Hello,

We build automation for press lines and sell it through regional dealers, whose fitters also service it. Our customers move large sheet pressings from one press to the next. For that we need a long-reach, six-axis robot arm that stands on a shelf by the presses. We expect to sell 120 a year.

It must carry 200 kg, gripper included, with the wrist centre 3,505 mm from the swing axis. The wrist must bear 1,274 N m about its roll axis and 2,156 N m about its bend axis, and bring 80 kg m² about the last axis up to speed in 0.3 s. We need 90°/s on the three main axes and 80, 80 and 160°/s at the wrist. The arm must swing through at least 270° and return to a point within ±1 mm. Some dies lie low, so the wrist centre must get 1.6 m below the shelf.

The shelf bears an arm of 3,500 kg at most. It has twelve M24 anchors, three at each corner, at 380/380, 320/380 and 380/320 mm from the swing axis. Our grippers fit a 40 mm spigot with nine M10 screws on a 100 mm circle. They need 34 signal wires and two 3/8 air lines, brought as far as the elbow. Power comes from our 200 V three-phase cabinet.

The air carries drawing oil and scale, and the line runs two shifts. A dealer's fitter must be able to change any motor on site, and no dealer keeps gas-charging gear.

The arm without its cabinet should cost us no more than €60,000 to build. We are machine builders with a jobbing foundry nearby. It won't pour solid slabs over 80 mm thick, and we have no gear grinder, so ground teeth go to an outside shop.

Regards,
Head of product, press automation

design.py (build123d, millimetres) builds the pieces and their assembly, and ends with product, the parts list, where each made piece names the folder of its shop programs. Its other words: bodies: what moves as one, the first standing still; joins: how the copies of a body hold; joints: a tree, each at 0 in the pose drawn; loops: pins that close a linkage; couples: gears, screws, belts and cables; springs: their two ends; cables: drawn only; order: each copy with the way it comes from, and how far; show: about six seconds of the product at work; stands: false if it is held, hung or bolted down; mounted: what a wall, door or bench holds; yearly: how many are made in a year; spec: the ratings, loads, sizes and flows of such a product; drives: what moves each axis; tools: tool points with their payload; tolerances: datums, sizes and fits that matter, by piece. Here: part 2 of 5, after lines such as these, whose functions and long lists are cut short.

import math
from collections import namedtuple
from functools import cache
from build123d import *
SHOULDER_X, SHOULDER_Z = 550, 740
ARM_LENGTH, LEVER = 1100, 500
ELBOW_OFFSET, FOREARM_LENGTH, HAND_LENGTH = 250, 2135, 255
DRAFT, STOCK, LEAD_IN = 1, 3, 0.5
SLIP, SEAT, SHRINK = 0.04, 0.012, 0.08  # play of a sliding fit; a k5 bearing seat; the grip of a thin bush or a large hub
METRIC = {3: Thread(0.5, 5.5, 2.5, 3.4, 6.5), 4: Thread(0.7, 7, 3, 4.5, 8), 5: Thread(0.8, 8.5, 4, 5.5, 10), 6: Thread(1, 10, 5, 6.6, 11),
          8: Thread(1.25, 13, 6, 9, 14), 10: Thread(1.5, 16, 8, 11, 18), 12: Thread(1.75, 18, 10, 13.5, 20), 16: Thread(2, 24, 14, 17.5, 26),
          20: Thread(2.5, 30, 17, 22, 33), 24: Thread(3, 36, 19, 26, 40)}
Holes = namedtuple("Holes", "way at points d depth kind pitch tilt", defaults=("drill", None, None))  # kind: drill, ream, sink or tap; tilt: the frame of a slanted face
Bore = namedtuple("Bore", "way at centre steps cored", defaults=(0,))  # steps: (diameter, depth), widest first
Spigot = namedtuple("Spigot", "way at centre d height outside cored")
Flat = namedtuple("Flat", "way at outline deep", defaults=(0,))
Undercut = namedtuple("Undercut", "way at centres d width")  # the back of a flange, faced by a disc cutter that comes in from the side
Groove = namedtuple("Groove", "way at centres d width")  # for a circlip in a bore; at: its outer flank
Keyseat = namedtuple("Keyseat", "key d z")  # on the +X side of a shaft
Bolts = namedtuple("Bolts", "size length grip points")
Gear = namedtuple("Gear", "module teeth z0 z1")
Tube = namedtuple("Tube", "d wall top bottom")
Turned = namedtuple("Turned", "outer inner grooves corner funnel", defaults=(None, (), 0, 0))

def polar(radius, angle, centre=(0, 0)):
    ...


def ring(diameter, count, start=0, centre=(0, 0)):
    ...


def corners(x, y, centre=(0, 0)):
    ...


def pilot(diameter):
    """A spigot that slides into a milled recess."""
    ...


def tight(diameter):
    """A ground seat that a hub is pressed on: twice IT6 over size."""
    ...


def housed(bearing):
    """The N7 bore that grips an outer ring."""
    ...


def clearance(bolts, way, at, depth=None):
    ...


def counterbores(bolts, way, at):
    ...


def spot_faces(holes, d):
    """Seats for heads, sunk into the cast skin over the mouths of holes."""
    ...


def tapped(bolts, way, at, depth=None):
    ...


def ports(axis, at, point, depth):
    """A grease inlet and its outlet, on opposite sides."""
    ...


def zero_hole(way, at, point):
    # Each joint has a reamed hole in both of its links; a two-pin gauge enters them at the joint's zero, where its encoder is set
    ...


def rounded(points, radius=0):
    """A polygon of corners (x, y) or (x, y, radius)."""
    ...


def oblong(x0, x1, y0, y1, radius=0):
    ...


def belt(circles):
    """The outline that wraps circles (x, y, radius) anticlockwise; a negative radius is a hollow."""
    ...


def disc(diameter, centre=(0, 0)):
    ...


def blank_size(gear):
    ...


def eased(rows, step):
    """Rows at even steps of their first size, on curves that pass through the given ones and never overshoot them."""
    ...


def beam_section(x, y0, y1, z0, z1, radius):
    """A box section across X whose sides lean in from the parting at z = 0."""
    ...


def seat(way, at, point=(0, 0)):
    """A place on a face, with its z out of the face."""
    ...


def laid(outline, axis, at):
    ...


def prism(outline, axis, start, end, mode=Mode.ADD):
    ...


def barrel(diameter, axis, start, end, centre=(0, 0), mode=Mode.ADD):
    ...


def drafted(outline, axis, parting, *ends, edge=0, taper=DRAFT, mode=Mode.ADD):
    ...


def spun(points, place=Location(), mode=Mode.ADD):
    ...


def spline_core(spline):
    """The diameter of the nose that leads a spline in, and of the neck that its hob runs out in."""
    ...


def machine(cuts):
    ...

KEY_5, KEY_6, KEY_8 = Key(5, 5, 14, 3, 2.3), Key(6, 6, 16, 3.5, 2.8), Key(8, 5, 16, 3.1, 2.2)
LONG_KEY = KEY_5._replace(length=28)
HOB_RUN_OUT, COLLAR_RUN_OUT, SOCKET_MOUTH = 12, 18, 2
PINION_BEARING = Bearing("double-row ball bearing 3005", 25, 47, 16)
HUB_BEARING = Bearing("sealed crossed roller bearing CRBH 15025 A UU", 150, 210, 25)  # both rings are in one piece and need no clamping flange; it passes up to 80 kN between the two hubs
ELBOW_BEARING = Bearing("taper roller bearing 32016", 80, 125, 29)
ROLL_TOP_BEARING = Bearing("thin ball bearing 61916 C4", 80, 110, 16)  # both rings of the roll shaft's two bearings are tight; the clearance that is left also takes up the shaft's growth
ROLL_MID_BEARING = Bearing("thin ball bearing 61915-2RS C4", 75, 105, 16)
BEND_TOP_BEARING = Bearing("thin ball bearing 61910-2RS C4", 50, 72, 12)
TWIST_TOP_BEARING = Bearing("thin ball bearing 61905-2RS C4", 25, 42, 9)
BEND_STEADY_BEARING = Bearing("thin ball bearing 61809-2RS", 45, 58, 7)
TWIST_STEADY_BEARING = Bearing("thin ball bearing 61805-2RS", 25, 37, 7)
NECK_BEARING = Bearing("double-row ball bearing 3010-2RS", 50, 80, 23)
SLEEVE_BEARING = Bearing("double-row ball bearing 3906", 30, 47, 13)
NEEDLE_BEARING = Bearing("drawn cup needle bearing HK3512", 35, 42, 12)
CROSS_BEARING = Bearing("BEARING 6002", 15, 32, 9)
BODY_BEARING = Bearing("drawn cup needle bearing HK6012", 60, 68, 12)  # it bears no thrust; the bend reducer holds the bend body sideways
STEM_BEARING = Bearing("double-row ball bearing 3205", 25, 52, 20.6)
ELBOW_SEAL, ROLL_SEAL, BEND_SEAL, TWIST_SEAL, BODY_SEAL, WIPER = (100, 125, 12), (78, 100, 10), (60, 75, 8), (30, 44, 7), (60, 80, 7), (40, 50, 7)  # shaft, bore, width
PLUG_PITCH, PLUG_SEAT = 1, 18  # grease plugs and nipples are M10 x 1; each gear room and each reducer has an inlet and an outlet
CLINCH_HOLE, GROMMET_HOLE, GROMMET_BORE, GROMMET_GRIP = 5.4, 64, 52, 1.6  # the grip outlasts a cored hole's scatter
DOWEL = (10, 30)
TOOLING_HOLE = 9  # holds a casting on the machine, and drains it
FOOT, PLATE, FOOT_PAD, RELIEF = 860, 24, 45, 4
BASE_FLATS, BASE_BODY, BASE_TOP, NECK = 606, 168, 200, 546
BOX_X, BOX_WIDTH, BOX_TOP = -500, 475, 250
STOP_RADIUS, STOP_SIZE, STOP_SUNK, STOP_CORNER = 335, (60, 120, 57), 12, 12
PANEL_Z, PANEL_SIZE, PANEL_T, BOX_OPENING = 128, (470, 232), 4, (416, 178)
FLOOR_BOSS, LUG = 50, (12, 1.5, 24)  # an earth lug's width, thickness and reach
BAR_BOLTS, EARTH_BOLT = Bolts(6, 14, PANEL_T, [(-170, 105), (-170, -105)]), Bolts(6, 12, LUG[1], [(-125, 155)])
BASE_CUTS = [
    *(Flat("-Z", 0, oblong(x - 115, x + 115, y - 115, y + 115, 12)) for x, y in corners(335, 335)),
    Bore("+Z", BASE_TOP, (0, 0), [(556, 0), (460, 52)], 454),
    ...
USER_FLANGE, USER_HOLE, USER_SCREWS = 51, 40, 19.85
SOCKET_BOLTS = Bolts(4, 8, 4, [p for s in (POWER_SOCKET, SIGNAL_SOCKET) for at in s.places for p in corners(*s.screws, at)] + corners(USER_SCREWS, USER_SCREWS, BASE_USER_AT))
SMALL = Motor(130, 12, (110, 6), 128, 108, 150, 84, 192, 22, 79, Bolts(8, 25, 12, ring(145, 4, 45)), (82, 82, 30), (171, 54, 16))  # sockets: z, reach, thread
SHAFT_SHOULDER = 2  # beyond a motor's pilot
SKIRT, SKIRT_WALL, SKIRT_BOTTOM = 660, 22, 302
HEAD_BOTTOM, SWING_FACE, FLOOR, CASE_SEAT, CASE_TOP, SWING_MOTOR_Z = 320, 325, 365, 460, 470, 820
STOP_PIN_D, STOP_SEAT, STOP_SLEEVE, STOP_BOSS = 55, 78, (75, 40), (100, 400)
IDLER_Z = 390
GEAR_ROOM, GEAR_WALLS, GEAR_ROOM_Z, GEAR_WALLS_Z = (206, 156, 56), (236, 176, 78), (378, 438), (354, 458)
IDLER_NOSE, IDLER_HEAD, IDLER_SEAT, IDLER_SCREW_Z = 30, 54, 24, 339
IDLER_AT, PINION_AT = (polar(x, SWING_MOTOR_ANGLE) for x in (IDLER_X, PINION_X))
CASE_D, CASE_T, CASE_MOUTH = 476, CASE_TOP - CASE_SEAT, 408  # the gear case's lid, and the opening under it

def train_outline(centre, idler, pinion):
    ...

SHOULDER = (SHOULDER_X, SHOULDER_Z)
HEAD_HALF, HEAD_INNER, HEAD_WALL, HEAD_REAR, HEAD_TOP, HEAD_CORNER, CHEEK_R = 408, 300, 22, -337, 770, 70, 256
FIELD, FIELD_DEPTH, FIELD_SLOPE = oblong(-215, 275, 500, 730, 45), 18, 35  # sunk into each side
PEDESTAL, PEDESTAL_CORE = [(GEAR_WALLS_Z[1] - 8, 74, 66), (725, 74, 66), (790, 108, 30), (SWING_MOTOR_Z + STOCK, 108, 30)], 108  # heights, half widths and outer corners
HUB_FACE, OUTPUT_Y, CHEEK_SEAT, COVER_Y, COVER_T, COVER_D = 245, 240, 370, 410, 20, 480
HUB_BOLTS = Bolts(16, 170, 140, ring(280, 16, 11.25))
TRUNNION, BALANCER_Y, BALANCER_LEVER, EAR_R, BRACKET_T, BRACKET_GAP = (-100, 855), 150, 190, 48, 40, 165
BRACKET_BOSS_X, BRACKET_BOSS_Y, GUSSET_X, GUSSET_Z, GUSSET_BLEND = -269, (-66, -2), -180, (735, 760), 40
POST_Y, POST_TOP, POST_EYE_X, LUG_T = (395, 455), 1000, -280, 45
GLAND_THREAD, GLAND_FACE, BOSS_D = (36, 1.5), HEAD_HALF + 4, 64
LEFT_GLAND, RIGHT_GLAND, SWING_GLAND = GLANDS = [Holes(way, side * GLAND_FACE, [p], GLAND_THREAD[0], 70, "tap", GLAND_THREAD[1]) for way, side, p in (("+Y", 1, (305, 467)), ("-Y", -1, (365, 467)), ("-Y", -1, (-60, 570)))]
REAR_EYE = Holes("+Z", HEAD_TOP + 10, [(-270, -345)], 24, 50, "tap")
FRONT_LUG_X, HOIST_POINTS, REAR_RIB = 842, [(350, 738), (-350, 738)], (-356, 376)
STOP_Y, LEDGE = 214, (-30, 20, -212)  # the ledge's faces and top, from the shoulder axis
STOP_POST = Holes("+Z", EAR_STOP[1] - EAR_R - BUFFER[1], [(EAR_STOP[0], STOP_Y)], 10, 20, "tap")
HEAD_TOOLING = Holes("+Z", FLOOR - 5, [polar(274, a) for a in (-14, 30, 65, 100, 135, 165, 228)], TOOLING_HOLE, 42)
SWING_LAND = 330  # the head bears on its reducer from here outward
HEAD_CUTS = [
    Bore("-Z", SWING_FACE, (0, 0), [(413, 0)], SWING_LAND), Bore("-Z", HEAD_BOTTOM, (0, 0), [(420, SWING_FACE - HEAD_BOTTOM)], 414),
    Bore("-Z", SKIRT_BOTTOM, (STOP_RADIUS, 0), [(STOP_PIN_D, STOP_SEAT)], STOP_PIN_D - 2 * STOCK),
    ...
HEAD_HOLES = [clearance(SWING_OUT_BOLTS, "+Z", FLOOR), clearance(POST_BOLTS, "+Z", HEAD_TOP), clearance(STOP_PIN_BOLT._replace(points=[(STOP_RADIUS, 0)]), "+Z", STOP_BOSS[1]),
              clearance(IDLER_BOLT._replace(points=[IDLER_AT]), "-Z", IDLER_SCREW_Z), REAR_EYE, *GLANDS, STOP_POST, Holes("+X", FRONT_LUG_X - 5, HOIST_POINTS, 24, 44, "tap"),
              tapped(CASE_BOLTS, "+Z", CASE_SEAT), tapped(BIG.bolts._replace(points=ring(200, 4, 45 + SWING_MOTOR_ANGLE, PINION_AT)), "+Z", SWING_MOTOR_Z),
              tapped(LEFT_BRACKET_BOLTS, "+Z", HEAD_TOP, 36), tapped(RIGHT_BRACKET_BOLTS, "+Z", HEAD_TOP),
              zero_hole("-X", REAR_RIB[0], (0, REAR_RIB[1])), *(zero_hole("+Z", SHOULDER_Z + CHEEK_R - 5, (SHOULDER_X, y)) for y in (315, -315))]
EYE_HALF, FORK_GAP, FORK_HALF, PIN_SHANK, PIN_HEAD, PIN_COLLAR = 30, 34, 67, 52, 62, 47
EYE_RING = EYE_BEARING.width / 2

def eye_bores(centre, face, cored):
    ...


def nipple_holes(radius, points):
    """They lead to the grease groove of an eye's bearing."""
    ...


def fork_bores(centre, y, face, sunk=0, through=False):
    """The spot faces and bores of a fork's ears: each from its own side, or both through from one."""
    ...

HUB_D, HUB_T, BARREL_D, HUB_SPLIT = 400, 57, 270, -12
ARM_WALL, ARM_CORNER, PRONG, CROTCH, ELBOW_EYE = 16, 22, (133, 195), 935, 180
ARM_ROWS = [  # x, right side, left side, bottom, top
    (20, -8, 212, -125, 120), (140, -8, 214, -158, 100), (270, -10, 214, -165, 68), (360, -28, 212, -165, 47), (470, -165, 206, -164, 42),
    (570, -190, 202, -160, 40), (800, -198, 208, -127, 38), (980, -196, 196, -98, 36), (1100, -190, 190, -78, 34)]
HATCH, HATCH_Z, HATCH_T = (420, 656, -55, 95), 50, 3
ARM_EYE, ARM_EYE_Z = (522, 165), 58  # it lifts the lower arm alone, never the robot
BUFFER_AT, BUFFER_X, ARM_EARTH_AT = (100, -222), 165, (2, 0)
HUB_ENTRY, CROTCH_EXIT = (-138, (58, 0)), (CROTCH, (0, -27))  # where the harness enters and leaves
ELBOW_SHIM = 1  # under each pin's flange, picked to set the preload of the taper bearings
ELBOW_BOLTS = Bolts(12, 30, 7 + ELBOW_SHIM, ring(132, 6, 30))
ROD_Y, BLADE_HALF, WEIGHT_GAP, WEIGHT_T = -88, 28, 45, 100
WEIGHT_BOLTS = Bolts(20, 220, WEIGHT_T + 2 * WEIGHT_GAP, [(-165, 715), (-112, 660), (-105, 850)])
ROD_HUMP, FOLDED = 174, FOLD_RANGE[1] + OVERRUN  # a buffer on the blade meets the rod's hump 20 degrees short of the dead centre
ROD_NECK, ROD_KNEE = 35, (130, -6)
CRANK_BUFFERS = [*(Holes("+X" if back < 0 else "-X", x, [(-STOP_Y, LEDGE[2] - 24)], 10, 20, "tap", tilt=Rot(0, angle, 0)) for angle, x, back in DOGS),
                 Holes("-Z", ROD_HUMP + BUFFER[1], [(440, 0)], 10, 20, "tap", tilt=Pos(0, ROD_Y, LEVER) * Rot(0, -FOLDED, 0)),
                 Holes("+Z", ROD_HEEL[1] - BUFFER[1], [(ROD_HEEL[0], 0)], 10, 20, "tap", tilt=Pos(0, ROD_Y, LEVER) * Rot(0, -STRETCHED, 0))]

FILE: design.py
CRANK_CUTS = [
    Bore("-Y", -HUB_FACE, (0, 0), [(410, 0), (330, HUB_FACE - OUTPUT_Y)], 200),
    Spigot("+Y", HUB_SPLIT + HUB_BEARING.width, (0, 0), HUB_BEARING.bore + SEAT, HUB_BEARING.width, 172, 120),
    *fork_bores((0, LEVER), ROD_Y, 96, through=True),
    *(Bore(way, ROD_Y + side * WEIGHT_GAP, p, [(62, 0)]) for way, side in (("+Y", 1), ("-Y", -1)) for p in WEIGHT_BOLTS.points),
    tapped(HUB_BOLTS, "-Y", -OUTPUT_Y), clearance(WEIGHT_BOLTS, "+Y", ROD_Y + WEIGHT_GAP, 2 * WEIGHT_GAP + 5), *CRANK_BUFFERS, zero_hole("+Z", HUB_D / 2, (0, -STOP_Y)),
    Holes("+Y", ROD_Y + BLADE_HALF, [(-210, 280), (-250, 590), (-90, 990)], TOOLING_HOLE, 2 * BLADE_HALF + 3)]
WEIGHT_EYE = (63, 993)  # tapped for an eye bolt, to hoist each weight
RIGHT_WEIGHT_CUTS = [clearance(WEIGHT_BOLTS, "+Z", WEIGHT_T, WEIGHT_T + 2), Holes("+Z", WEIGHT_T, [WEIGHT_EYE], 16, 30, "tap")]
LEFT_WEIGHT_CUTS = [tapped(WEIGHT_BOLTS, "+Z", WEIGHT_T, 40), Holes("-Z", 0, [WEIGHT_EYE], 16, 30, "tap")]
ROD_HALF, ROD_EYE, ROD_BEADS = 25, 58, ((240, -2, 131), (965, 2, 114))  # beads: place, bottom, top
ROD_OUTLINE = rounded([(0, -ROD_NECK, 10), (*ROD_KNEE, 80), (330, 4, 300), (440, 22, 300), (560, 6, 300), (990, 4, 80), (ARM_LENGTH, -35, 10), (ARM_LENGTH, 50, 10), (950, 118, 150),
                       (735, 120, 80), (625, ROD_HUMP, 80), (325, ROD_HUMP, 80), (225, 120, 80), (95, 112, 80), (0, 50, 10)])
ROD_NIPPLES = nipple_holes(ROD_EYE, [(0, 0), (ARM_LENGTH, 0)])
ROD_CLIP, ROD_GROOVE = (59, 70.9, 2.5), (71, 2.65)  # a DIN 472 circlip holds each of the rod's bearings against its shoulder
ROD_GROOVES = Groove("+Y", EYE_RING + ROD_GROOVE[1], [(0, 0), (ARM_LENGTH, 0)], *ROD_GROOVE)
ROD_CUTS = [*eye_bores((0, 0), 2 * ROD_EYE + 6, 52), *eye_bores((ARM_LENGTH, 0), 2 * ROD_EYE + 6, 52), ROD_GROOVES, ROD_NIPPLES,
            Holes("+Y", ROD_HALF, [(150, 62), (ARM_LENGTH - 150, 62)], TOOLING_HOLE, 2 * ROD_HALF + 2)]

# ---------------------------------------------------------------- elbow housing and forearm, z from the elbow axis
COLUMN = (ELBOW_OFFSET, 0)
HOUSING_TOP, HOUSING_BOTTOM, HOUSING_HALF, HOUSING_BOSS, DECK = 310, -270, 112, 122, 340
EXTENSION_END, FOREARM_END, TUBE_R, TUBE_PILOT, TUBE_FLANGE, POCKET = -630, -1760, 110, (124, 6), 30, (16, 70, 120)  # pocket: rib, floor radius, length
# Each elbow bearing lies between an end cap and a lip seal; grease goes in through the pin and leaves under the lip. The pin slides in its cone, and two jack screws draw it
CONE_Y, PIN_FLANGE, END_CAP = 80, PRONG[1] + ELBOW_SHIM + 20, (110, 10)
ELBOW_PIN = Turned((CONE_Y, (ELBOW_BEARING.bore - SLIP / 2, CONE_Y + ELBOW_BEARING.width), (92, 111), (ELBOW_SEAL[0] - SLIP, PRONG[1] + ELBOW_SHIM), (165, PIN_FLANGE), (84, PIN_FLANGE + 5)))
ELBOW_NIPPLE = Holes("+Z", PIN_FLANGE + 5, [(0, 0)], 10, 10, "tap", PLUG_PITCH)
ELBOW_PIN_CUTS = [clearance(ELBOW_BOLTS, "+Z", PIN_FLANGE, 22), counterbores(ELBOW_BOLTS, "+Z", PIN_FLANGE), Holes("+Z", PIN_FLANGE, ring(132, 2), ELBOW_BOLTS.size, 21, "tap"), ELBOW_NIPPLE,
                  Holes("+Z", PIN_FLANGE + 5, [(0, 0)], 8, 74), Holes("-Z", CONE_Y, [(0, 0)], 8, 70)]
# The forearm's screws stand in side pockets with room for a half-inch torque wrench, each on a thick hard washer on a milled seat. The extension's stand inside it,
# and a long key reaches them through its lower flange. All are drawn to 65 kN, so that the joints stay shut to 19 kN m; a dowel clocks each joint
TUBE_WASHER, TUBE_DOWEL_AT, TUBE_WALL, KEY_HOLE = (13, 30, 6), (94, 24), 12, 26
TUBE_BOLTS_8 = Bolts(12, 60, TUBE_FLANGE + TUBE_WASHER[2], [polar(92, a + 90 * k) for k in range(4) for a in (28, 62)])
EXTENSION_BOLTS = Bolts(12, 50, TUBE_FLANGE, ring(158, 8))
GEARBOX_BOLTS = Bolts(12, 45, 25, ring(206, 8, 22.5))
USER_PANEL_AT, USER_PANEL_SIZE, USER_PANEL_Y, USER_WINDOW = (156, 95), (96, 170), -116, (64, 136)
USER_PANEL_BOLTS = Bolts(5, 14, PANEL_T, corners(40, 77))
ELBOW_USER_AT, ELBOW_AIR_AT = (0, -36), [(0, 14), (0, 50)]
USER_BOLTS = SOCKET_BOLTS._replace(points=corners(USER_SCREWS, USER_SCREWS, ELBOW_USER_AT))
USER_PANEL_CUTS = [tapped(USER_BOLTS, "+Z", PANEL_T, 6)]
DECK_EXIT, HOUSING_PADS, FOREARM_PADS = (40, 48), (20, -140), ((-960, 107), (-1490, 95), (-1580, 95))  # pads for the user's cable clips
# The harness enters through the elbow's axis, by a window with round lips that stay clear of it over the whole of FOLD_RANGE
UPPER_LIP, LOWER_LIP = (-20, 95, 19), (30, -155, 30)  # place and radius
CABLE_WINDOW = rounded([(62, -20, 0), (48, -58, 30), LOWER_LIP, (70, -205, 0), (-150, -205, 0), (-150, 200, 0), (*UPPER_LIP[:2], 0), (30, UPPER_LIP[1], 0)]) - disc(2 * UPPER_LIP[2], UPPER_LIP[:2])
HOUSING_TOOLING = [(120, -150), (120, 235), (40, 140)]
HOUSING_CUTS = [
    *(Bore(way, side * HOUSING_BOSS, (0, 0), [(176, 0), (housed(ELBOW_BEARING), HOUSING_BOSS - CONE_Y), (END_CAP[0], HOUSING_BOSS - CONE_Y + END_CAP[1] + 2)], END_CAP[0] - 2 * STOCK) for way, side in (("+Y", 1), ("-Y", -1))),
    *fork_bores((0, LEVER), ROD_Y, 96),
    Bore("+Z", HOUSING_TOP, COLUMN, [(272, 0), (TUBE_PILOT[0], 8)], 116),
    Bore("-Z", HOUSING_BOTTOM, COLUMN, [(240, 0), (TUBE_PILOT[0], 8)], 116),
    tapped(GEARBOX_BOLTS._replace(points=ring(206, 8, 22.5, COLUMN)), "+Z", HOUSING_TOP),
    tapped(EXTENSION_BOLTS._replace(points=[(x + ELBOW_OFFSET, y) for x, y in EXTENSION_BOLTS.points]), "-Z", HOUSING_BOTTOM),
    Holes("-Z", HOUSING_BOTTOM, [(ELBOW_OFFSET + TUBE_DOWEL_AT[0], TUBE_DOWEL_AT[1])], DOWEL[0], DOWEL[1] / 2, "ream"),
    tapped(USER_PANEL_BOLTS._replace(points=corners(40, 77, USER_PANEL_AT)), "-Y", USER_PANEL_Y),
    *(Holes(way, side * HOUSING_HALF, HOUSING_TOOLING, TOOLING_HOLE, 22) for way, side in (("+Y", 1), ("-Y", -1))),
    *(Holes("+X", ELBOW_OFFSET + 124, [(20, z), (-20, z)], 6, 10, "tap") for z in HOUSING_PADS)]


def tube_top_cuts(z, bolts):
    return [Spigot("+Z", z + TUBE_PILOT[1], (0, 0), pilot(TUBE_PILOT[0]), TUBE_PILOT[1], 2 * TUBE_R + 8, 90), clearance(bolts, "+Z", z, TUBE_FLANGE + STOCK + 2),
            Holes("+Z", z, [TUBE_DOWEL_AT], DOWEL[0], DOWEL[1] / 2 + 1, "ream")]


EXTENSION_CUTS = [*tube_top_cuts(HOUSING_BOTTOM, EXTENSION_BOLTS), tapped(TUBE_BOLTS_8, "-Z", EXTENSION_END), Holes("-Z", EXTENSION_END, [TUBE_DOWEL_AT], DOWEL[0], DOWEL[1] / 2, "ream"),
                  Bore("-Z", EXTENSION_END, (0, 0), [(2 * TUBE_R + 8, 0), (TUBE_PILOT[0], TUBE_PILOT[1] + 0.2), (housed(ROLL_MID_BEARING), TUBE_PILOT[1] + 0.2 + ROLL_MID_BEARING.width)], 92)]
KEY_HOLES = [Holes("-Z", EXTENSION_END, EXTENSION_BOLTS.points, KEY_HOLE, 45, "sink"), spot_faces(clearance(EXTENSION_BOLTS, "-Z", HOUSING_BOTTOM - TUBE_FLANGE), KEY_HOLE - 1)]  # the seats are faced through them
ROLL_CASE_BOLTS = Bolts(10, 50, 30, ring(278, 16, 11.25))
FOREARM_CUTS = [*tube_top_cuts(EXTENSION_END, TUBE_BOLTS_8), Undercut("+Z", EXTENSION_END - TUBE_FLANGE, [polar(125, a + 90 * k) for k in range(4) for a in (33, 57)], 100, 8),
                Bore("-Z", FOREARM_END, (0, 0), [(320, 0), (240, 12)], 226), tapped(ROLL_CASE_BOLTS, "-Z", FOREARM_END),
                Holes("-Z", FOREARM_END, ring(284, 4, 45), TOOLING_HOLE, 50), zero_hole("+X", 155, (0, FOREARM_END + 15)),
                *(Holes("+X", r + 7, [(18, z), (-18, z)], 6, 10, "tap") for z, r in FOREARM_PADS)]

# ---------------------------------------------------------------- wrist motors' gear case and drive shafts, about the forearm's axis
LID_Z, LID_T, SPACER_T = 485, 15, 40
# The wheels shrink towards the top, so that each motor's pinion passes the wheels above its own and any motor comes off alone
WHEELS = ROLL_WHEEL, BEND_WHEEL, TWIST_WHEEL = [Gear(2, teeth, z, z + 18) for teeth, z in ((67, 418), (61, 440), (55, 462))]
MOTOR_RADIUS, MOTOR_ANGLES, MOTOR_FACES = 105, (125, -125, 0), [LID_Z + LID_T + lift for lift in (0, 0, SPACER_T)]  # roll, bend, twist
PINIONS = ROLL_PINION, BEND_PINION, TWIST_PINION = [Gear(g.module, 2 * MOTOR_RADIUS // g.module - g.teeth, g.z0 - face, g.z1 - face) for g, face in zip(WHEELS, MOTOR_FACES)]  # from the motor's face
MOTOR_PLACES = [polar(MOTOR_RADIUS, a) for a in MOTOR_ANGLES]
GEARBOX_PLAN = [(-138, -164), (32, -164), (200, -82), (200, 82), (32, 164), (-138, 164)]
GEARBOX_ROOM = [(-119, -145), (27, -145), (181, -70), (181, 70), (27, 145), (-119, 145)]
LID_BOLTS, LID_DOWELS, SMALL_DOWEL = Bolts(8, 30, LID_T, [(-128.5, 0), (25, 154), (25, -154), (112, 114), (112, -114), (190, 40), (190, -40)]), [(70, 135), (70, -135)], (6, 20)
# The two inner shafts' top bearings lie 18 or more below the wheel that is pressed over their housing, out of its squeeze; their own fits take 0.018 of a C4 clearance of 0.023 or more
ROLL_TOP_Z, BEND_TOP_Z, TWIST_TOP_Z, TOP_GRIP = 369, 388, 412, 0.01  # their undersides; the M6 fit of those two outer rings
GEARBOX_CORE, GEARBOX_BOSS, ROLL_SEAL_Z = 92, ROLL_TOP_Z + ROLL_TOP_BEARING.width, ROLL_TOP_Z - 14
GEARBOX_CUTS = [
    Spigot("-Z", HOUSING_TOP - 6, (0, 0), pilot(TUBE_PILOT[0]), 6, 290, GEARBOX_CORE), Flat("+Z", LID_Z, oblong(-150, 212, -176, 176, 12)),
    Bore("+Z", GEARBOX_BOSS, (0, 0), [(140, 0), (housed(ROLL_TOP_BEARING), ROLL_TOP_BEARING.width), (ROLL_SEAL[1], GEARBOX_BOSS - ROLL_SEAL_Z)], GEARBOX_CORE),
    clearance(GEARBOX_BOLTS, "-Z", HOUSING_TOP), tapped(LID_BOLTS, "+Z", LID_Z), Holes("+Z", LID_Z, LID_DOWELS, SMALL_DOWEL[0], SMALL_DOWEL[1] / 2, "ream")]
SPACER_PILOT, LID_PLUGS = (120, 6), [(55, 100), (55, -100)]
LID_CUTS = [
    *(Bore("+Z", LID_T, p, [(d + 8, 0), (d, LID_T + 0.5)], d - 4) for p, d in zip(MOTOR_PLACES, (SMALL.pilot[0], SMALL.pilot[0], SPACER_PILOT[0]))),
    Holes("+Z", LID_T, [q for p in MOTOR_PLACES for q in ring(145, 4, 45, p)], SMALL.bolts.size, LID_T + 2, "tap"),
    clearance(LID_BOLTS, "+Z", LID_T), Holes("+Z", LID_T, LID_DOWELS, SMALL_DOWEL[0], LID_T + 2, "ream"), Holes("+Z", LID_T, LID_PLUGS, 10, LID_T + 2, "tap", PLUG_PITCH)]
SPACER_CUTS = [Bore("+Z", SPACER_T, (0, 0), [(120, 0), (SMALL.pilot[0], 8), (106, SPACER_T + 8)]), Spigot("-Z", -SPACER_PILOT[1], (0, 0), pilot(SPACER_PILOT[0]), SPACER_PILOT[1], 190, 106),
               clearance(SMALL.bolts, "+Z", SPACER_T, SPACER_T + 8)]
# A washer and a screw in the shaft's end clamp each pinion against the shoulder of its motor's shaft
PINION_ENDS, PINION_WASHER = (-SMALL.reach - 3, -SMALL.pilot[1] - SHAFT_SHOULDER), (9, 28, 3)
PINION_BOLT = Bolts(8, 25, PINION_WASHER[2] + 3, [(0, 0)])
ROTOR_CUTS = [tapped(PINION_BOLT, "-Z", -SMALL.reach)]
ROLL_PINION_BLANK, BEND_PINION_BLANK, TWIST_PINION_BLANK = (
    Turned((PINION_ENDS[0], *[(40, g.z0)] * (g.z0 > PINION_ENDS[0]), (blank_size(g), g.z1), (40, PINION_ENDS[1])), (PINION_ENDS[0], (SMALL.shaft, PINION_ENDS[1]))) for g in PINIONS)
ROLL_WHEEL_BLANK, BEND_WHEEL_BLANK, TWIST_WHEEL_BLANK = (Turned((g.z0, (blank_size(g), g.z1)), (g.z0, (bore, g.z1))) for g, bore in zip(WHEELS, (88, 55, 20)))
# Each shaft is welded, straightened, ground on its seats between centres and balanced. It hangs in a ball bearing of the one round it, and a lip seal shuts the gap between them
ROLL_TUBE, BEND_TUBE, TWIST_TUBE = Tube(70, 4, 335, 410 - FOREARM_LENGTH), Tube(42.4, 2, 381, 300 - FOREARM_LENGTH), Tube(25, 3, 399, 246.5 - FOREARM_LENGTH)  # each floats 1 or more in its socket at the wrist
SEAL_TRACKS = {"Roll": (ROLL_SEAL_Z, ROLL_SEAL_Z + ROLL_SEAL[2]), "Bend": (ROLL_WHEEL.z1 - BEND_SEAL[2], ROLL_WHEEL.z1),
               "Twist": (BEND_WHEEL.z1 - TWIST_SEAL[2], BEND_WHEEL.z1)}  # case-hardened to 60 HRC, well away from the welds, and plunge-ground
ROLL_TOP_STUB = Turned((310, (ROLL_SEAL[0], ROLL_TOP_Z), (80 + SEAT, GEARBOX_BOSS), (88, GEARBOX_BOSS + 3), (96, ROLL_WHEEL.z0), (tight(88), ROLL_WHEEL.z1)),
                       (310, (70.1, ROLL_TUBE.top), (62, BEND_TOP_Z), (BEND_TOP_BEARING.outside - TOP_GRIP, BEND_TOP_Z + BEND_TOP_BEARING.width), (72.6, SEAL_TRACKS["Bend"][0]), (BEND_SEAL[1], ROLL_WHEEL.z1)))
BEND_TOP_STUB = Turned((351, (49.6, BEND_TOP_Z), (50 + SEAT, BEND_TOP_Z + BEND_TOP_BEARING.width), (56, 424), (BEND_SEAL[0], BEND_WHEEL.z0), (tight(55), BEND_WHEEL.z1)),
                       (351, (42.5, BEND_TUBE.top), (38.4, TWIST_TOP_Z), (TWIST_TOP_BEARING.outside - TOP_GRIP, TWIST_TOP_Z + TWIST_TOP_BEARING.width), (42.1, SEAL_TRACKS["Twist"][0]), (TWIST_SEAL[1], BEND_WHEEL.z1)))
TWIST_TOP_STUB = Turned((369, (18.9, TWIST_TUBE.top), (24.8, TWIST_TOP_Z), (25 + SEAT, TWIST_TOP_Z + TWIST_TOP_BEARING.width), (TWIST_SEAL[0], TWIST_WHEEL.z0), (tight(20), TWIST_WHEEL.z1)))
ROLL_SPLINE, BEND_SPLINE, TWIST_SPLINE = Gear(1, 56, 349, 373), Gear(1, 36, 239, 265), Gear(0.8, 23, 32, 54)  # the first two from the wrist centre, the third from its tube's lower end
TWIST_STUB = Turned((-35, (18.9, 0), (24.8, TWIST_SPLINE.z0 - HOB_RUN_OUT), (blank_size(TWIST_SPLINE), TWIST_SPLINE.z1), (spline_core(TWIST_SPLINE), 60)), None,
                    [(spline_core(TWIST_SPLINE), TWIST_SPLINE.z0 - HOB_RUN_OUT, HOB_RUN_OUT)])
ROLL_END_STUB, BEND_END_STUB = (Turned((s.z0 - 4, (spline_core(s), s.z0), (blank_size(s), s.z1 + COLLAR_RUN_OUT), collar, plug), (s.z0 - 4, (bore, plug[1])), [(spline_core(s), s.z1, COLLAR_RUN_OUT)])
                                for s, collar, plug, bore in ((ROLL_SPLINE, (69.9, 410), (61.9, 450), 47), (BEND_SPLINE, (42.3, 300), (38.3, 335), 27)))
ROLL_TOP_KEY, BEND_TOP_KEY, TWIST_TOP_KEY = Keyseat(KEY_8, 88, 427.5), Keyseat(KEY_8, 55, 449.5), Keyseat(KEY_6, 20, 471.5)
# Sealed ball bearings steady the two inner shafts, so that no span whirls under 4,500 rpm. Each inner ring sits on a ground seat, between snap rings or a snap ring and a shoulder.
# Each outer ring floats in the ground bore of a turned sleeve, which is butt-welded into the tube round it
JOURNAL_Z, JOURNAL_HALF, FUNNEL = EXTENSION_END + 14, 50, 5
BEND_SLEEVE_Z = (JOURNAL_Z - JOURNAL_HALF + BEND_TUBE.bottom) / 2
BEND_SPAN = BEND_SLEEVE_Z - JOURNAL_HALF - BEND_TUBE.bottom
STEADY_HALF = BEND_STEADY_BEARING.width / 2
STEADY_Z = [z - STEADY_HALF for z in (JOURNAL_Z, BEND_SLEEVE_Z)]
BEND_SNAP, TWIST_SNAP, SNAP_PLAY = (43.8, 48.4, 1.5), (24.2, 27.2, 1.2), 0.1  # groove, outside, thickness
TWIST_SEAT = (-JOURNAL_HALF, (38.4, -18), (TWIST_STEADY_BEARING.outside + SLIP / 2, 18), (38.4, JOURNAL_HALF))
ROLL_JOURNAL = Turned((-JOURNAL_HALF, (ROLL_TUBE.d, -20), (ROLL_MID_BEARING.bore + SEAT, 20), (ROLL_TUBE.d, JOURNAL_HALF)),
                      (-JOURNAL_HALF, (62, -25), (BEND_STEADY_BEARING.outside + SLIP / 2, 25), (62, JOURNAL_HALF)), funnel=FUNNEL)
BEND_JOURNAL = Turned((-JOURNAL_HALF, (BEND_TUBE.d, -12), (BEND_STEADY_BEARING.bore + SEAT, STEADY_HALF), (48.5, 12), (BEND_TUBE.d, JOURNAL_HALF)), TWIST_SEAT,
                      [(BEND_SNAP[0], -STEADY_HALF - BEND_SNAP[2] - SNAP_PLAY, BEND_SNAP[2] + SNAP_PLAY)], funnel=FUNNEL)
BEND_SLEEVE = Turned((-JOURNAL_HALF, (BEND_TUBE.d, -20), (44, 20), (BEND_TUBE.d, JOURNAL_HALF)), TWIST_SEAT, funnel=FUNNEL)
TWIST_SNAP_Z = [z + lift for z in STEADY_Z for lift in (TWIST_STEADY_BEARING.width, -TWIST_SNAP[2])]
TWIST_GROUND, TWIST_GROOVES = TWIST_STEADY_BEARING.bore - SLIP, [(z - SNAP_PLAY / 2, z + TWIST_SNAP[2] + SNAP_PLAY / 2) for z in TWIST_SNAP_Z]

# ---------------------------------------------------------------- wrist, from the wrist centre
ROLL_RATIO, BEND_RATIO, TWIST_RATIO = 125, 93, 47
ROLL_FACE, ROLL_FLANGE = 240, FOREARM_END + FOREARM_LENGTH
ROLL_CASE = Turned((246, (300, ROLL_FLANGE), (pilot(240), 385)), (246, (200.1, 275), (216.1, 335), (200.1, 385)))
ROLL_TAPER, NECK_R = [(110, 246, 2), (128, 306, 60), (150, 336, 12)], 107
ROLL_OUTPUT = Turned((ROLL_FACE, (pilot(200), 275.05), (216, 334.95), (pilot(200), 371)), (ROLL_FACE, (72, 280), (76.1, 300), (90.1, 325), (76.1, 371)))
ROLL_INPUT = Turned((288, (76, 300.05), (90, 324.95), (76, 384)), (288, (52, 384)))
ROLL_OUT_BOLTS = Bolts(10, 140, 120, ring(160, 12, 15))
ROLL_PORTS = ports("X", 118, (0, 284), 12)
DRUM, DRUM_SEAT, DRUM_INNER, BEND_FACE = 310, 140, 117, 90  # the diameter, then distances to the right
BRIDGE_Y, BRIDGE_FEET = (-56, 4 - DRUM_SEAT), (50, 115)  # the fork's bridge at the neck and at the drum: its ends, and half its width at the foot
HAUNCH, HAUNCH_Y = [(70, -68), (48, -89, 25), (60, -144)], -64  # blends the bend body's web into its disc
BEND_CASE = Turned((100, (pilot(200), DRUM_SEAT), (300, 160), (pilot(200), 196)), (100, (180.1, 112), (188.1, 170), (180.1, 196)))
BEND_OUTPUT = Turned((BEND_FACE, (pilot(180), 112.05), (188, 169.95), (pilot(180), 201)), (BEND_FACE, (30.1, 125), (40.1, 150), (30.1, 201)))
BEND_INPUT = Turned((105, (30, 125.05), (40, 149.95), (30, 170)), (105, (16 + SLIP, 150), (0, 170)))
BEND_CASE_BOLTS, BEND_OUT_BOLTS = Bolts(10, 55, 35, ring(280, 16, 11.25)), Bolts(12, 120, 98, ring(140, 12, 15))
BRIDGE_BOLTS = BEND_CASE_BOLTS._replace(points=BEND_CASE_BOLTS.points[2:6])  # the four whose holes end blind in the bridge
DRUM_COVER = [(0, 230), (96, 230, 14), (122, 204, 20), (126, 175, 3), (DRUM / 2 - 0.5, 175, 3), (DRUM / 2, 160 - STOCK), (97, 160 - STOCK), (97, 172), (104, 176), (104, 200), (90, 216), (0, 216)]
DRUM_PLUGS = ring(130, 2)
DRUM_COVER_CUTS = [Bore("-Z", 160, (0, 0), [(DRUM + 8, 0), (200, 16)], 194), clearance(BEND_CASE_BOLTS, "-Z", 160, 17), Holes("+Z", 230, DRUM_PLUGS, 10, 16, "tap", PLUG_PITCH)]
CHEEK_Y, GEAR_FLOOR, SIDE_Y, LONG_HUB = 44, 66, 100, 15
TWIST_PINION_GEAR, TWIST_WHEEL_GEAR = (Gear(2, teeth, 68, 81) for teeth in (40, 85))
BEND_PINION_GEAR, BEND_WHEEL_GEAR = (Gear(2, teeth, 83, 96) for teeth in (46, 79))
CROSS_Z = TWIST_PINION_GEAR.module * (TWIST_PINION_GEAR.teeth + TWIST_WHEEL_GEAR.teeth) / 2
TWIST_CROSS_BLANK, TWIST_SIDE_BLANK = (Turned((61, (34, 64), (42, g.z0), (blank_size(g), g.z1)), (61, (29.98, g.z1))) for g in (TWIST_PINION_GEAR, TWIST_WHEEL_GEAR))
BEND_CROSS_BLANK, BEND_SIDE_BLANK = (Turned((g.z0, (blank_size(g), g.z1), (30, end)), (g.z0, (17, end))) for g, end in ((BEND_PINION_GEAR, 99), (BEND_WHEEL_GEAR, 99 + LONG_HUB)))
SHIM, SHIMS = 0.5, {"Neck": (50, 56), "Sleeve": (30, 35), "Cross": (15, 20), "Stem": (25, 30)}  # one behind each mitre gear or under its cartridge's flange, picked from 0.2 to 0.8 to set its mounting distance and backlash
# Spiral teeth pull the bend mitre wheel into mesh in one sense, so a second shim, under the bearing in the side cover, is picked to leave its shaft 0.05 of end play at most
CROSS_SHAFT = Turned((-52, (15 + SEAT, SHIM - 43), (tight(17), -27.3), (20, 83), (tight(17), SIDE_Y), (15 + SEAT, SIDE_Y + SHIM + CROSS_BEARING.width)))
INPUT_SPLINE, STEM_SPLINE = TWIST_SPLINE._replace(z0=-140, z1=-107), TWIST_SPLINE._replace(z0=168, z1=194)
INPUT_SHAFT = Turned((-149.5, (spline_core(INPUT_SPLINE), INPUT_SPLINE.z0), (20, 83), (tight(17), SIDE_Y + LONG_HUB), (15 + SEAT, SIDE_Y + LONG_HUB + CROSS_BEARING.width)), None,
                     [(spline_core(INPUT_SPLINE), INPUT_SPLINE.z1, HOB_RUN_OUT)])
CROSS_KEYS, INPUT_KEY, SLEEVE_KEY = [Keyseat(KEY_5, 17, z) for z in (-35.2, 91.5)], Keyseat(LONG_KEY, 17, 99), Keyseat(KEY_8, 30, 72)
# The trunnion's nose is induction-hardened to 56 HRC or more and ground, as the raceway of the bend body's needles.
# The bend body's grease room is shut by a lip seal on that nose, and the side gears' room by an O-ring on the trunnion's pilot
BODY_BEARING_Y, O_RING, O_RING_GROOVE = 23, (71.5, 2.5), (72, 49, 3.15)
BODY_SEAL_Y = BODY_BEARING_Y + BODY_BEARING.width
BODY_FACE = BODY_SEAL_Y + BODY_SEAL[2]
TRUNNION_PILOT, TRUNNION_FLANGE, TRUNNION_SEAT, TRUNNION_HEADS = 76, 106, 59, 61.5
CARTRIDGE_FLANGE = (TRUNNION_PILOT - SLIP, TRUNNION_SEAT + SHIM), (TRUNNION_FLANGE, GEAR_FLOOR)
CARTRIDGE_BORES, CLIP_GROOVE = ((NEEDLE_BEARING.outside - 0.05, 29 + NEEDLE_BEARING.width), (38, 48), (housed(SLEEVE_BEARING), GEAR_FLOOR)), (49.5, 61, 1.85)
WRIST_TRUNNION = Turned((BODY_BEARING_Y + 1, (BODY_BEARING.bore - SLIP / 2, CHEEK_Y), *CARTRIDGE_FLANGE), (BODY_BEARING_Y + 1, (48, 28), *CARTRIDGE_BORES), [CLIP_GROOVE, O_RING_GROOVE])
CROSS_CARTRIDGE = Turned((28, (50, CHEEK_Y), *CARTRIDGE_FLANGE), (28, *CARTRIDGE_BORES), [CLIP_GROOVE])
TRUNNION_BOLTS = Bolts(5, 10, TRUNNION_HEADS - TRUNNION_SEAT, ring(94, 4, 45))
TRUNNION_CUTS = [clearance(TRUNNION_BOLTS, "+Z", GEAR_FLOOR, 8), Holes("+Z", GEAR_FLOOR, TRUNNION_BOLTS.points, METRIC[TRUNNION_BOLTS.size].sink, GEAR_FLOOR - TRUNNION_HEADS, "sink")]
# Three of the side gears are pressed on at the bench and slide in with their shaft or cartridge; the trunnion's screws are driven through holes in the twist wheel.
# The bend side pinion is drawn on by a screw in the cross shaft's end, and off by its two tapped holes, so that no force passes through a bearing
DRAWING_THREAD = Holes("+Z", CROSS_SHAFT.outer[-1][1], [(0, 0)], 8, 14, "tap")

BEND_CROSS_CUTS, TWIST_CROSS_CUTS = ([Holes("+Z", g.z1, ring(56, 2, 90), 6, g.z1 - g.z0, "tap")] for g in (BEND_PINION_GEAR, TWIST_PINION_GEAR))
TWIST_SIDE_CUTS = [Holes("+Z", TWIST_WHEEL_GEAR.z1, TRUNNION_BOLTS.points, 16, 15)]
WRIST_AXES = [(0, 0), (0, CROSS_Z)]


def side_outline(wheel, pinion):
    return belt([(0, 0, wheel), (0, CROSS_Z, pinion)])


SIDE_R, SIDE_ROOM = (104, 68), (90, 54)
SIDE_BOLTS = Bolts(6, 25, 15, [*(polar(97, a) for a in (10, 170, 215, 270, 325)), *(polar(61, a, WRIST_AXES[1]) for a in (20, 90, 160))])
SIDE_DOWELS, SIDE_PLUGS = [polar(97, -12), polar(61, 125, WRIST_AXES[1])], [(0, -55), (0, 70)]
NECK_PORTS, BODY_PORTS, TWIST_PORTS = ports("X", 57, (-10, 130), 20), ports("X", 50, (0, -20), 28), ports("Y", 107, (0, 190), 31)
FORK_CUTS = [
    Bore("+Z", ROLL_FACE + 3, (0, 0), [(226, 0), (200, 3), (housed(NECK_BEARING), 3 + NECK_BEARING.width), (74, 42)], 68),
    Bore("-Y", -DRUM_SEAT, (0, 0), [(DRUM + 8, 0), (200, 47)], 194),
    Flat("+Y", SIDE_Y, side_outline(SIDE_R[0] + 4, SIDE_R[1] + 4)), Flat("+Y", GEAR_FLOOR, side_outline(*SIDE_ROOM), SIDE_Y - GEAR_FLOOR),
    *(Bore("+Y", GEAR_FLOOR, p, [(TRUNNION_FLANGE + 1, GEAR_FLOOR - TRUNNION_SEAT), (TRUNNION_PILOT, 28)], 70) for p in WRIST_AXES),
    Bore("+Y", -43, WRIST_AXES[1], [(42, 0), (CROSS_BEARING.outside, CROSS_BEARING.width), (24, 11)]),
    tapped(ROLL_OUT_BOLTS, "+Z", ROLL_FACE), tapped(SIDE_BOLTS, "+Y", SIDE_Y),
    tapped(BEND_CASE_BOLTS._replace(points=[p for p in BEND_CASE_BOLTS.points if p not in BRIDGE_BOLTS.points]), "-Y", -DRUM_SEAT, 25), tapped(BRIDGE_BOLTS, "-Y", -DRUM_SEAT),
    Holes("+Y", SIDE_Y, SIDE_DOWELS, SMALL_DOWEL[0], SMALL_DOWEL[1] / 2, "ream"),
    tapped(TRUNNION_BOLTS._replace(points=[(x, z + at) for _, at in WRIST_AXES for x, z in TRUNNION_BOLTS.points]), "+Y", TRUNNION_SEAT),
    *(spot_faces(port, PLUG_SEAT) for port in NECK_PORTS), *NECK_PORTS, zero_hole("+X", NECK_R, (0, 236)), zero_hole("+X", 130, (-106, 0))]
SIDE_COVER_CUTS = [
    Flat("-Y", SIDE_Y, oblong(-115, 115, -115, 205, 12)),
    Bore("-Y", SIDE_Y, WRIST_AXES[0], [(48, 0), (40, LONG_HUB), (CROSS_BEARING.outside, LONG_HUB + CROSS_BEARING.width), (24, LONG_HUB + 11)]),
    Bore("-Y", SIDE_Y, WRIST_AXES[1], [(42, 0), (CROSS_BEARING.outside, CROSS_BEARING.width + SHIM), (24, 11)]),
    clearance(SIDE_BOLTS, "-Y", SIDE_Y), Holes("-Y", SIDE_Y, SIDE_DOWELS, SMALL_DOWEL[0], 17, "ream"), Holes("-Y", SIDE_Y, SIDE_PLUGS, 10, 37, "tap", PLUG_PITCH)]
BARREL_END, FIXED_SEAT, FIXED_FACE, FIXED_D, FIXED_FLATS, TWIST_FACE, STEM_BEARING_AT = 172, 221, 251, 236, 214, 231, 70  # distances along the twist axis, but for the fixed flange's diameter and its width over the flats
TWIST_CASE = Turned((155, (pilot(168), BARREL_END), (FIXED_FLATS, FIXED_SEAT), (pilot(168), 226)), (155, (148.1, 168), (156.1, 205), (148.1, 226)))
TWIST_OUTPUT = Turned((158, (pilot(148), 168.05), (156, 204.95), (pilot(148), TWIST_FACE)), (158, (40.1, 175), (50.1, 195), (40.1, 212), (0, TWIST_FACE)))
TWIST_INPUT = Turned((160, (40, 175.05), (50, 194.95), (40, 208)), (160, (16, 195), (0, 208)))
TWIST_CASE_BOLTS = Bolts(8, 80, 66, [polar(96.5, a + b) for a in (0, 180) for b in (0, 42, 58, -42, -58)])
TWIST_OUT_BOLTS = Bolts(8, 30, 15, ring(130, 12, 15))
FLANGE_DOWEL_AT = (44, 0)  # clocks the tool flange
TWIST_OUTPUT_CUTS = [tapped(TWIST_OUT_BOLTS, "+Z", TWIST_FACE), Holes("+Z", TWIST_FACE, [FLANGE_DOWEL_AT], SMALL_DOWEL[0], SMALL_DOWEL[1] / 2, "ream")]
RETAINER_AT, RETAINER_BOLTS = 146, Bolts(5, 12, 4, corners(33, 19))  # takes the stem pinion's thrust
STEM_RETAINER = Turned((STEM_BEARING_AT + STEM_BEARING.width, (51.6, RETAINER_AT), (90, 150)), (STEM_BEARING_AT + STEM_BEARING.width, (44, 150)))
RETAINER_CUTS = [clearance(RETAINER_BOLTS, "+Z", 150)]
BODY_CUTS = [
    Bore("-Y", -BEND_FACE - 3, (0, 0), [(210, 0), (180, 3)], 0), Bore("+Y", BODY_FACE, (0, 0), [(104, 0), BODY_SEAL[1:], (housed(BODY_BEARING), BODY_FACE - BODY_BEARING_Y), (64, BODY_FACE - BODY_BEARING_Y + 2)], 56),
    Bore("-Z", -BARREL_END, (0, 0), [(232, 0), (168, 20), (92, BARREL_END - RETAINER_AT)], 60), Bore("-Z", -STEM_BEARING_AT - 24, (0, 0), [(housed(STEM_BEARING), 24), (48, 40)], 44),
    Holes("-Y", -BEND_FACE, [(0, 0)], 25, 64), tapped(BEND_OUT_BOLTS, "-Y", -BEND_FACE), tapped(TWIST_CASE_BOLTS, "-Z", -BARREL_END), tapped(RETAINER_BOLTS, "-Z", -RETAINER_AT),
    *(spot_faces(port, PLUG_SEAT) for port in BODY_PORTS), *BODY_PORTS, zero_hole("+X", 100, (-78, 0))]
FIXED_FLANGE = Turned((FIXED_SEAT, (FIXED_D, FIXED_FACE)), (FIXED_SEAT, (168, 227), (173, FIXED_FACE)))  # it rings the tool flange, which stands just proud of it
FIXED_CUTS = [*(Flat(way, side * FIXED_FLATS / 2, oblong(-70, 70, FIXED_SEAT - 8, FIXED_FACE + 8), (FIXED_D - FIXED_FLATS) / 2) for way, side in (("+X", 1), ("-X", -1))),
              clearance(TWIST_CASE_BOLTS, "+Z", FIXED_FACE, FIXED_FACE - FIXED_SEAT + 2),
              counterbores(TWIST_CASE_BOLTS, "+Z", FIXED_FACE)._replace(depth=FIXED_FACE - BARREL_END - TWIST_CASE_BOLTS.grip),
              Holes("+Z", FIXED_FACE, [polar(106, a + b) for a in (90, 270) for b in (12.5, 67.5, -12.5, -67.5)], 10, 18, "tap"), zero_hole("+Z", FIXED_FACE, (0, 94))]
TOOL_FLANGE = Turned((228, (160, 232), (170, HAND_LENGTH), (40 - SLIP, HAND_LENGTH + 5)), (228, (148, TWIST_FACE), (40, 233), (0, HAND_LENGTH + 5)))
TOOL_CUTS = [clearance(TWIST_OUT_BOLTS, "+Z", HAND_LENGTH, 29), counterbores(TWIST_OUT_BOLTS, "+Z", HAND_LENGTH),
             Holes("+Z", HAND_LENGTH, [polar(50, a + b) for a in (0, 120, 240) for b in (30, 60, 90)] + ring(126, 3), 10, 15, "tap"),
             Holes("+Z", HAND_LENGTH, ring(58, 6), 8, 15, "tap"), Holes("+Z", HAND_LENGTH, [polar(50, 105), polar(50, 255)], 8, 8, "ream"),
             Holes("-Z", TWIST_FACE, [FLANGE_DOWEL_AT], SMALL_DOWEL[0], SMALL_DOWEL[1] / 2 + 1, "ream"), zero_hole("+Z", HAND_LENGTH, (0, 78))]
BIG_MITRE, SMALL_MITRE = [(27, 27.3), (36, 36.3), (33, 40)], [(15.5, 15.8), (23, 23.3), (21, 26)]  # pitch cones, from the apex, of 29 teeth of module 2.5 and 23 of module 2


# ================================================================ castings: a shell, less the room that its cores form, less its cuts
def casting(shell, room, cuts):
    with BuildPart() as piece:
        add(shell)
        if room:
            add(room, mode=Mode.SUBTRACT)
        machine(cuts)
    return piece.part


@cache
def base_shell():
    half = FOOT / 2
    with BuildPart() as shell:
        drafted(oblong(-half, half, -half, half, 24), "Z", RELIEF, PLATE, edge=4)
        for i, j in corners(1, 1):
            pad = rounded([(i * (half - 2), j * (half - 2), 22), (i * 235, j * (half - 2), 12), (i * 235, j * 235, 12), (i * (half - 2), j * 235, 12)])
            drafted(pad, "Z", RELIEF, -STOCK)
            drafted(rounded([(i * (half - 2), j * (half - 2), 22), (i * 285, j * (half - 2), 20), (i * 158, j * 248, 12), (i * 248, j * 158, 12), (i * (half - 2), j * 285, 20)]), "Z", RELIEF, FOOT_PAD, edge=5)
        drafted(rounded(ring(BASE_FLATS / math.cos(math.pi / 8), 8, 22.5), 20), "Z", RELIEF, BASE_BODY, edge=12)
        drafted(disc(NECK + 4), "Z", RELIEF, BASE_TOP + STOCK)
        drafted(oblong(BOX_X - 8, -150, -BOX_WIDTH / 2 - 2, BOX_WIDTH / 2 + 2, 10), "Z", RELIEF, BASE_BODY + 14, edge=8)
        drafted(oblong(BOX_X - 7, -288, -BOX_WIDTH / 2 - 3, BOX_WIDTH / 2 + 3, 10), "Z", RELIEF, BOX_TOP - 3, edge=6)
        drafted(oblong(-STOP_RADIUS - 42, -STOP_RADIUS + 42, -80, 80, 8), "Z", BOX_TOP - 10, BOX_TOP + STOCK)
    return shell.part


@cache
def base_room():
    wide, high = BOX_OPENING[0] / 2, BOX_OPENING[1] / 2
    with BuildPart() as room:
        spun([(0, PLATE), (280, PLATE, 12), (280, 146, 12), (227, 146), (227, BASE_TOP + 40), (0, BASE_TOP + 40)])
        prism(oblong(-218, 218, PLATE + 2, 152, 12), "X", BOX_X + 22, -100)
        prism(oblong(-217, 217, PLATE + 3, BOX_TOP - 24, 12), "X", BOX_X + 21, -385)
        prism(oblong(-wide, wide, PANEL_Z - high, PANEL_Z + high, 12), "X", BOX_X - 10, BOX_X + 30)
        prism(oblong(-216, -84, 100, BOX_TOP - 25, 12), "X", -390, -308)
        prism(oblong(84, 216, 100, BOX_TOP - 25, 12), "X", -390, -308)
        prism(oblong(-98, 98, 100, BOX_TOP - 56, 12), "X", -391, -309)
        for p in BAR_BOLTS.points + EARTH_BOLT.points:
            barrel(26, "Z", PLATE - 1, FLOOR_BOSS, p, Mode.SUBTRACT)
        prism(oblong(-250, 250, -2, BOX_TOP + 2), "X", BOX_X - 20, BOX_X)  # the panel's face is cast against the core
    return room.part


def make_base():
    return casting(base_shell(), base_room(), BASE_CUTS)


@cache
def gear_housing():
    """The walls of the swing's gear room, the seat of its lid, and the motor's pedestal, which stands in the right wall."""
    with BuildPart() as housing:
        prism(train_outline(*GEAR_WALLS), "Z", *GEAR_WALLS_Z)
        fillet(housing.edges().group_by(Axis.Z)[0], 14)
        barrel(CASE_D + 2, "Z", GEAR_ROOM_Z[1], CASE_SEAT + STOCK)
        loft([laid(Pos(PINION_AT) * rounded([(-r, -r, corner), (r, -r, corner), (r + 3, r, r - 45), (-r - 3, r, r - 45)]), "Z", z) for z, r, corner in PEDESTAL], ruled=True)
    return housing.part


@cache
def head_shell():
    side = belt([(HEAD_REAR + 24, 355, 24), (351, 376, 45), (*SHOULDER, CHEEK_R), (255, HEAD_TOP + 37, -30), (HEAD_REAR + 24, HEAD_TOP - 17, 24)])
    rear, lug = HEAD_REAR + 7, POST_Y[1] + 7
    with BuildPart() as shell:
        drafted(side, "Y", 0, HEAD_HALF, -HEAD_HALF, edge=10)
        drafted(rounded([(700, 590), (FRONT_LUG_X, 700), (FRONT_LUG_X, 778), (700, 790)], 16), "Y", 0, HEAD_HALF - 6, 6 - HEAD_HALF, edge=6)
        for s in (1, -1):  # each side tucks in to the skirt, turns round to the back, and has a sunk field
            prism(rounded([(s * 425, 600, 0), (s * 392, 404, 110), (s * 262, 315, 0), (s * 450, 315, 0)]), "X", -400, 800, Mode.SUBTRACT)
            prism(rounded([(HEAD_REAR + 2, s * 200), (rear, s * (HEAD_HALF + 1), HEAD_CORNER), (-200, s * (HEAD_HALF + 1)), (-400, s * 500)]), "Z", 300, 800, Mode.SUBTRACT)
            drafted(FIELD, "Y", s * (HEAD_HALF + 1), s * (HEAD_HALF - FIELD_DEPTH), edge=8, taper=FIELD_SLOPE, mode=Mode.SUBTRACT)
        drafted(oblong(REAR_RIB[0], -260, REAR_RIB[1] - 16, REAR_RIB[1] + 16, 10), "Y", 0, 360, -360)
        spun([(0, HEAD_BOTTOM), (258, HEAD_BOTTOM), (262, 350), (SKIRT / 2 - SKIRT_WALL - 3, 350), (SKIRT / 2 - SKIRT_WALL, SKIRT_BOTTOM), (SKIRT / 2, SKIRT_BOTTOM, 5), (SKIRT / 2, FLOOR + 5), (0, FLOOR + 5)])
        barrel(84, "Z", SKIRT_BOTTOM, FLOOR, (STOP_RADIUS, 0))
        add(gear_housing())
        prism(oblong(rear + 4, 25, 302, 396, 10), "Z", 740, HEAD_TOP + 5)
        drafted(oblong(rear, -160, HEAD_TOP - LUG_T - 5, HEAD_TOP + 6, 8), "Y", 325, lug)
        prism(rounded([(325, 570, 0), (lug - 4, 690, 30), (lug - 4, 740, 0), (325, 740, 0)]), "X", rear + 4, rear + 22)  # the lug's rear gusset
        prism(rounded([(320, 366, 0), (424, 366, 20), (428, 620, 60), (lug - 4, 690, 30), (lug - 4, 740, 0), (320, 740, 0)]), "X", -257, -237)  # its front one runs on down the wall as a rib
        barrel(BOSS_D, "Z", 740, REAR_EYE.at + STOCK, REAR_EYE.points[0])
        for gland in GLANDS:
            drafted(disc(BOSS_D, gland.points[0]), "Y", math.copysign(360, gland.at), math.copysign(GLAND_FACE + STOCK, gland.at))
    return shell.part


@cache
def head_room():
    inner, rear, floor = HEAD_HALF - FIELD_DEPTH - HEAD_WALL, HEAD_REAR + 30, FLOOR - 5
    with BuildPart() as room:
        prism(rounded([(rear - 5, floor + 5, 0), (326, floor + 5, 60), (585, 507, 0), (585, 735, 0), (rear - 5, 735, 0)]), "Y", -HEAD_HALF, HEAD_HALF)  # behind the side walls
        prism(rounded([(-inner, 745), (-inner, 414, 80), (-282, floor - 1, 0), (282, floor - 1, 0), (inner, 414, 80), (inner, 745)]), "X", -400, 700, Mode.INTERSECT)
        prism(oblong(rear, 700, -inner - 1, inner + 1, 36), "Z", 300, 800, Mode.INTERSECT)
        barrel(2 * CHEEK_R - 16, "Y", -500, 500, SHOULDER, Mode.SUBTRACT)
        prism(rounded([(rear, floor, 20), (335, floor, 60), (570, 489, 4), (570, 420, 0), (880, 420, 0), (880, 1030, 0), (rear, 1030, 0)]), "Y", -HEAD_INNER, HEAD_INNER)
        prism(oblong(0, HEAD_INNER - 1, 660, 900, 40), "X", HEAD_REAR - 20, rear + 10)  # the balancer's tail dips here
        prism(rounded([(rear - 7, 665), (BRACKET_BOSS_X, 720), (BRACKET_BOSS_X, HEAD_TOP + 30), (rear - 7, HEAD_TOP + 30)]), "Y", *BRACKET_BOSS_Y, Mode.SUBTRACT)
        prism(rounded([(rear - 7, BRACKET_BOSS_Y[0]), (BRACKET_BOSS_X, BRACKET_BOSS_Y[0]), (GUSSET_X, -HEAD_INNER, GUSSET_BLEND), (GUSSET_X + GUSSET_BLEND, -HEAD_INNER),
                       (rear - 7, -inner)]), "Z", *GUSSET_Z, Mode.SUBTRACT)
        barrel(STOP_BOSS[0], "Z", floor - 5, STOP_BOSS[1] + STOCK, (STOP_RADIUS, 0), Mode.SUBTRACT)
        barrel(STOP_PIN_D - 2 * STOCK, "Z", 290, SKIRT_BOTTOM + STOP_SEAT + 4, (STOP_RADIUS, 0))
        prism(centred((64, 64), 12, STOP_POST.points[0]), "Z", floor, STOP_POST.at, Mode.SUBTRACT)
        prism(rounded([(SHOULDER_X + LEDGE[0], 440, 0), (SHOULDER_X + LEDGE[1], 470, 0), *((SHOULDER_X + x, SHOULDER_Z + LEDGE[2], 2) for x in LEDGE[1::-1])]), "Y", -HEAD_INNER - 5, 28 - STOP_Y, Mode.SUBTRACT)
        for way in ("+Y", "-Y"):
            spun([(0, 270), (222, 270, 6), (228, HEAD_INNER + 2), (0, HEAD_INNER + 2)], seat(way, 0, SHOULDER), Mode.SUBTRACT)
            spun([(0, 240), (199, 240), (195, CHEEK_SEAT - 26), (187, CHEEK_SEAT - 16), (187, CHEEK_SEAT + STOCK), (232, CHEEK_SEAT + STOCK), (233, 440), (0, 440)], seat(way, 0, SHOULDER))
        add(gear_housing(), mode=Mode.SUBTRACT)
        prism(train_outline(*GEAR_ROOM), "Z", *GEAR_ROOM_Z)
        spun([(0, 290), (207, 290), (207, SWING_FACE - STOCK), (SWING_LAND / 2, SWING_FACE - STOCK), (SWING_LAND / 2 - 2, SWING_FACE + 6), (85, SWING_FACE + 14), (85, FLOOR - 4),
              (SWING_LAND / 2 - 2, FLOOR - 2), (SWING_LAND / 2, FLOOR + STOCK), (CASE_MOUTH / 2, FLOOR + STOCK, 3), (CASE_MOUTH / 2, CASE_TOP), (0, CASE_TOP)])
        spun([(0, FLOOR), (33, FLOOR), (24, IDLER_Z + STOCK), (0, IDLER_Z + STOCK)], Pos(IDLER_AT), Mode.SUBTRACT)
        spun([(0, 420), (IDLER_HEAD / 2 - STOCK, 420), (IDLER_HEAD / 2 - STOCK, 700), (52, 700), (52, 850), (0, 850)], Pos(IDLER_AT))  # the way down for the idler's pin
        spun([(0, 290), (PINION_BEARING.outside / 2 - STOCK, 290), (PINION_BEARING.outside / 2 - STOCK, 400), (PEDESTAL_CORE / 2, 400), (PEDESTAL_CORE / 2, 730), (80, 788, 8), (PEDESTAL_CORE / 2, 790),
              (PEDESTAL_CORE / 2, 850), (0, 850)], Pos(PINION_AT))
    return room.part


def make_head():
    return casting(head_shell(), head_room(), [*HEAD_CUTS, *HEAD_HOLES, HEAD_TOOLING])


@cache
def arm_shell():
    flange = HUB_FACE - HUB_T
    ear = belt([(0, 0, BARREL_D / 2 - 4), (0, BALANCER_LEVER, EAR_R)])
    with BuildPart() as shell:
        loft([beam_section(*row, ARM_CORNER) for row in eased(ARM_ROWS, 60)])
        barrel(BARREL_D, "Y", HUB_SPLIT - STOCK, flange + 5)
        spun([(0, flange), (HUB_D / 2, flange, 8), (HUB_D / 2, HUB_FACE + STOCK), (0, HUB_FACE + STOCK)], seat("+Y", 0))
        prism(ear, "Y", BALANCER_Y + FORK_GAP, HUB_FACE + STOCK)
        prism(ear, "Y", BALANCER_Y - FORK_HALF - STOCK, BALANCER_Y - FORK_GAP)
        barrel(GROMMET_HOLE + 20, "X", HUB_ENTRY[0], -100, HUB_ENTRY[1])
        barrel(22, "X", HUB_ENTRY[0], -120, ARM_EARTH_AT)
        barrel(ELBOW_EYE, "Y", -PRONG[1] - STOCK, PRONG[1] + STOCK, (ARM_LENGTH, 0))
        drafted(oblong(HATCH[0] - 3, HATCH[1] + 3, HATCH[2] - 3, HATCH[3] + 3, 14), "Z", 10, HATCH_Z)
        drafted(disc(52, ARM_EYE), "Z", 10, ARM_EYE_Z + STOCK)
        prism(rounded([(BUFFER_X, -140, 0), (BUFFER_X, -246, 4), (200, -246, 10), (320, -150, 0)]), "Y", BUFFER_AT[0] - 24, BUFFER_AT[0] + 24)
    return shell.part
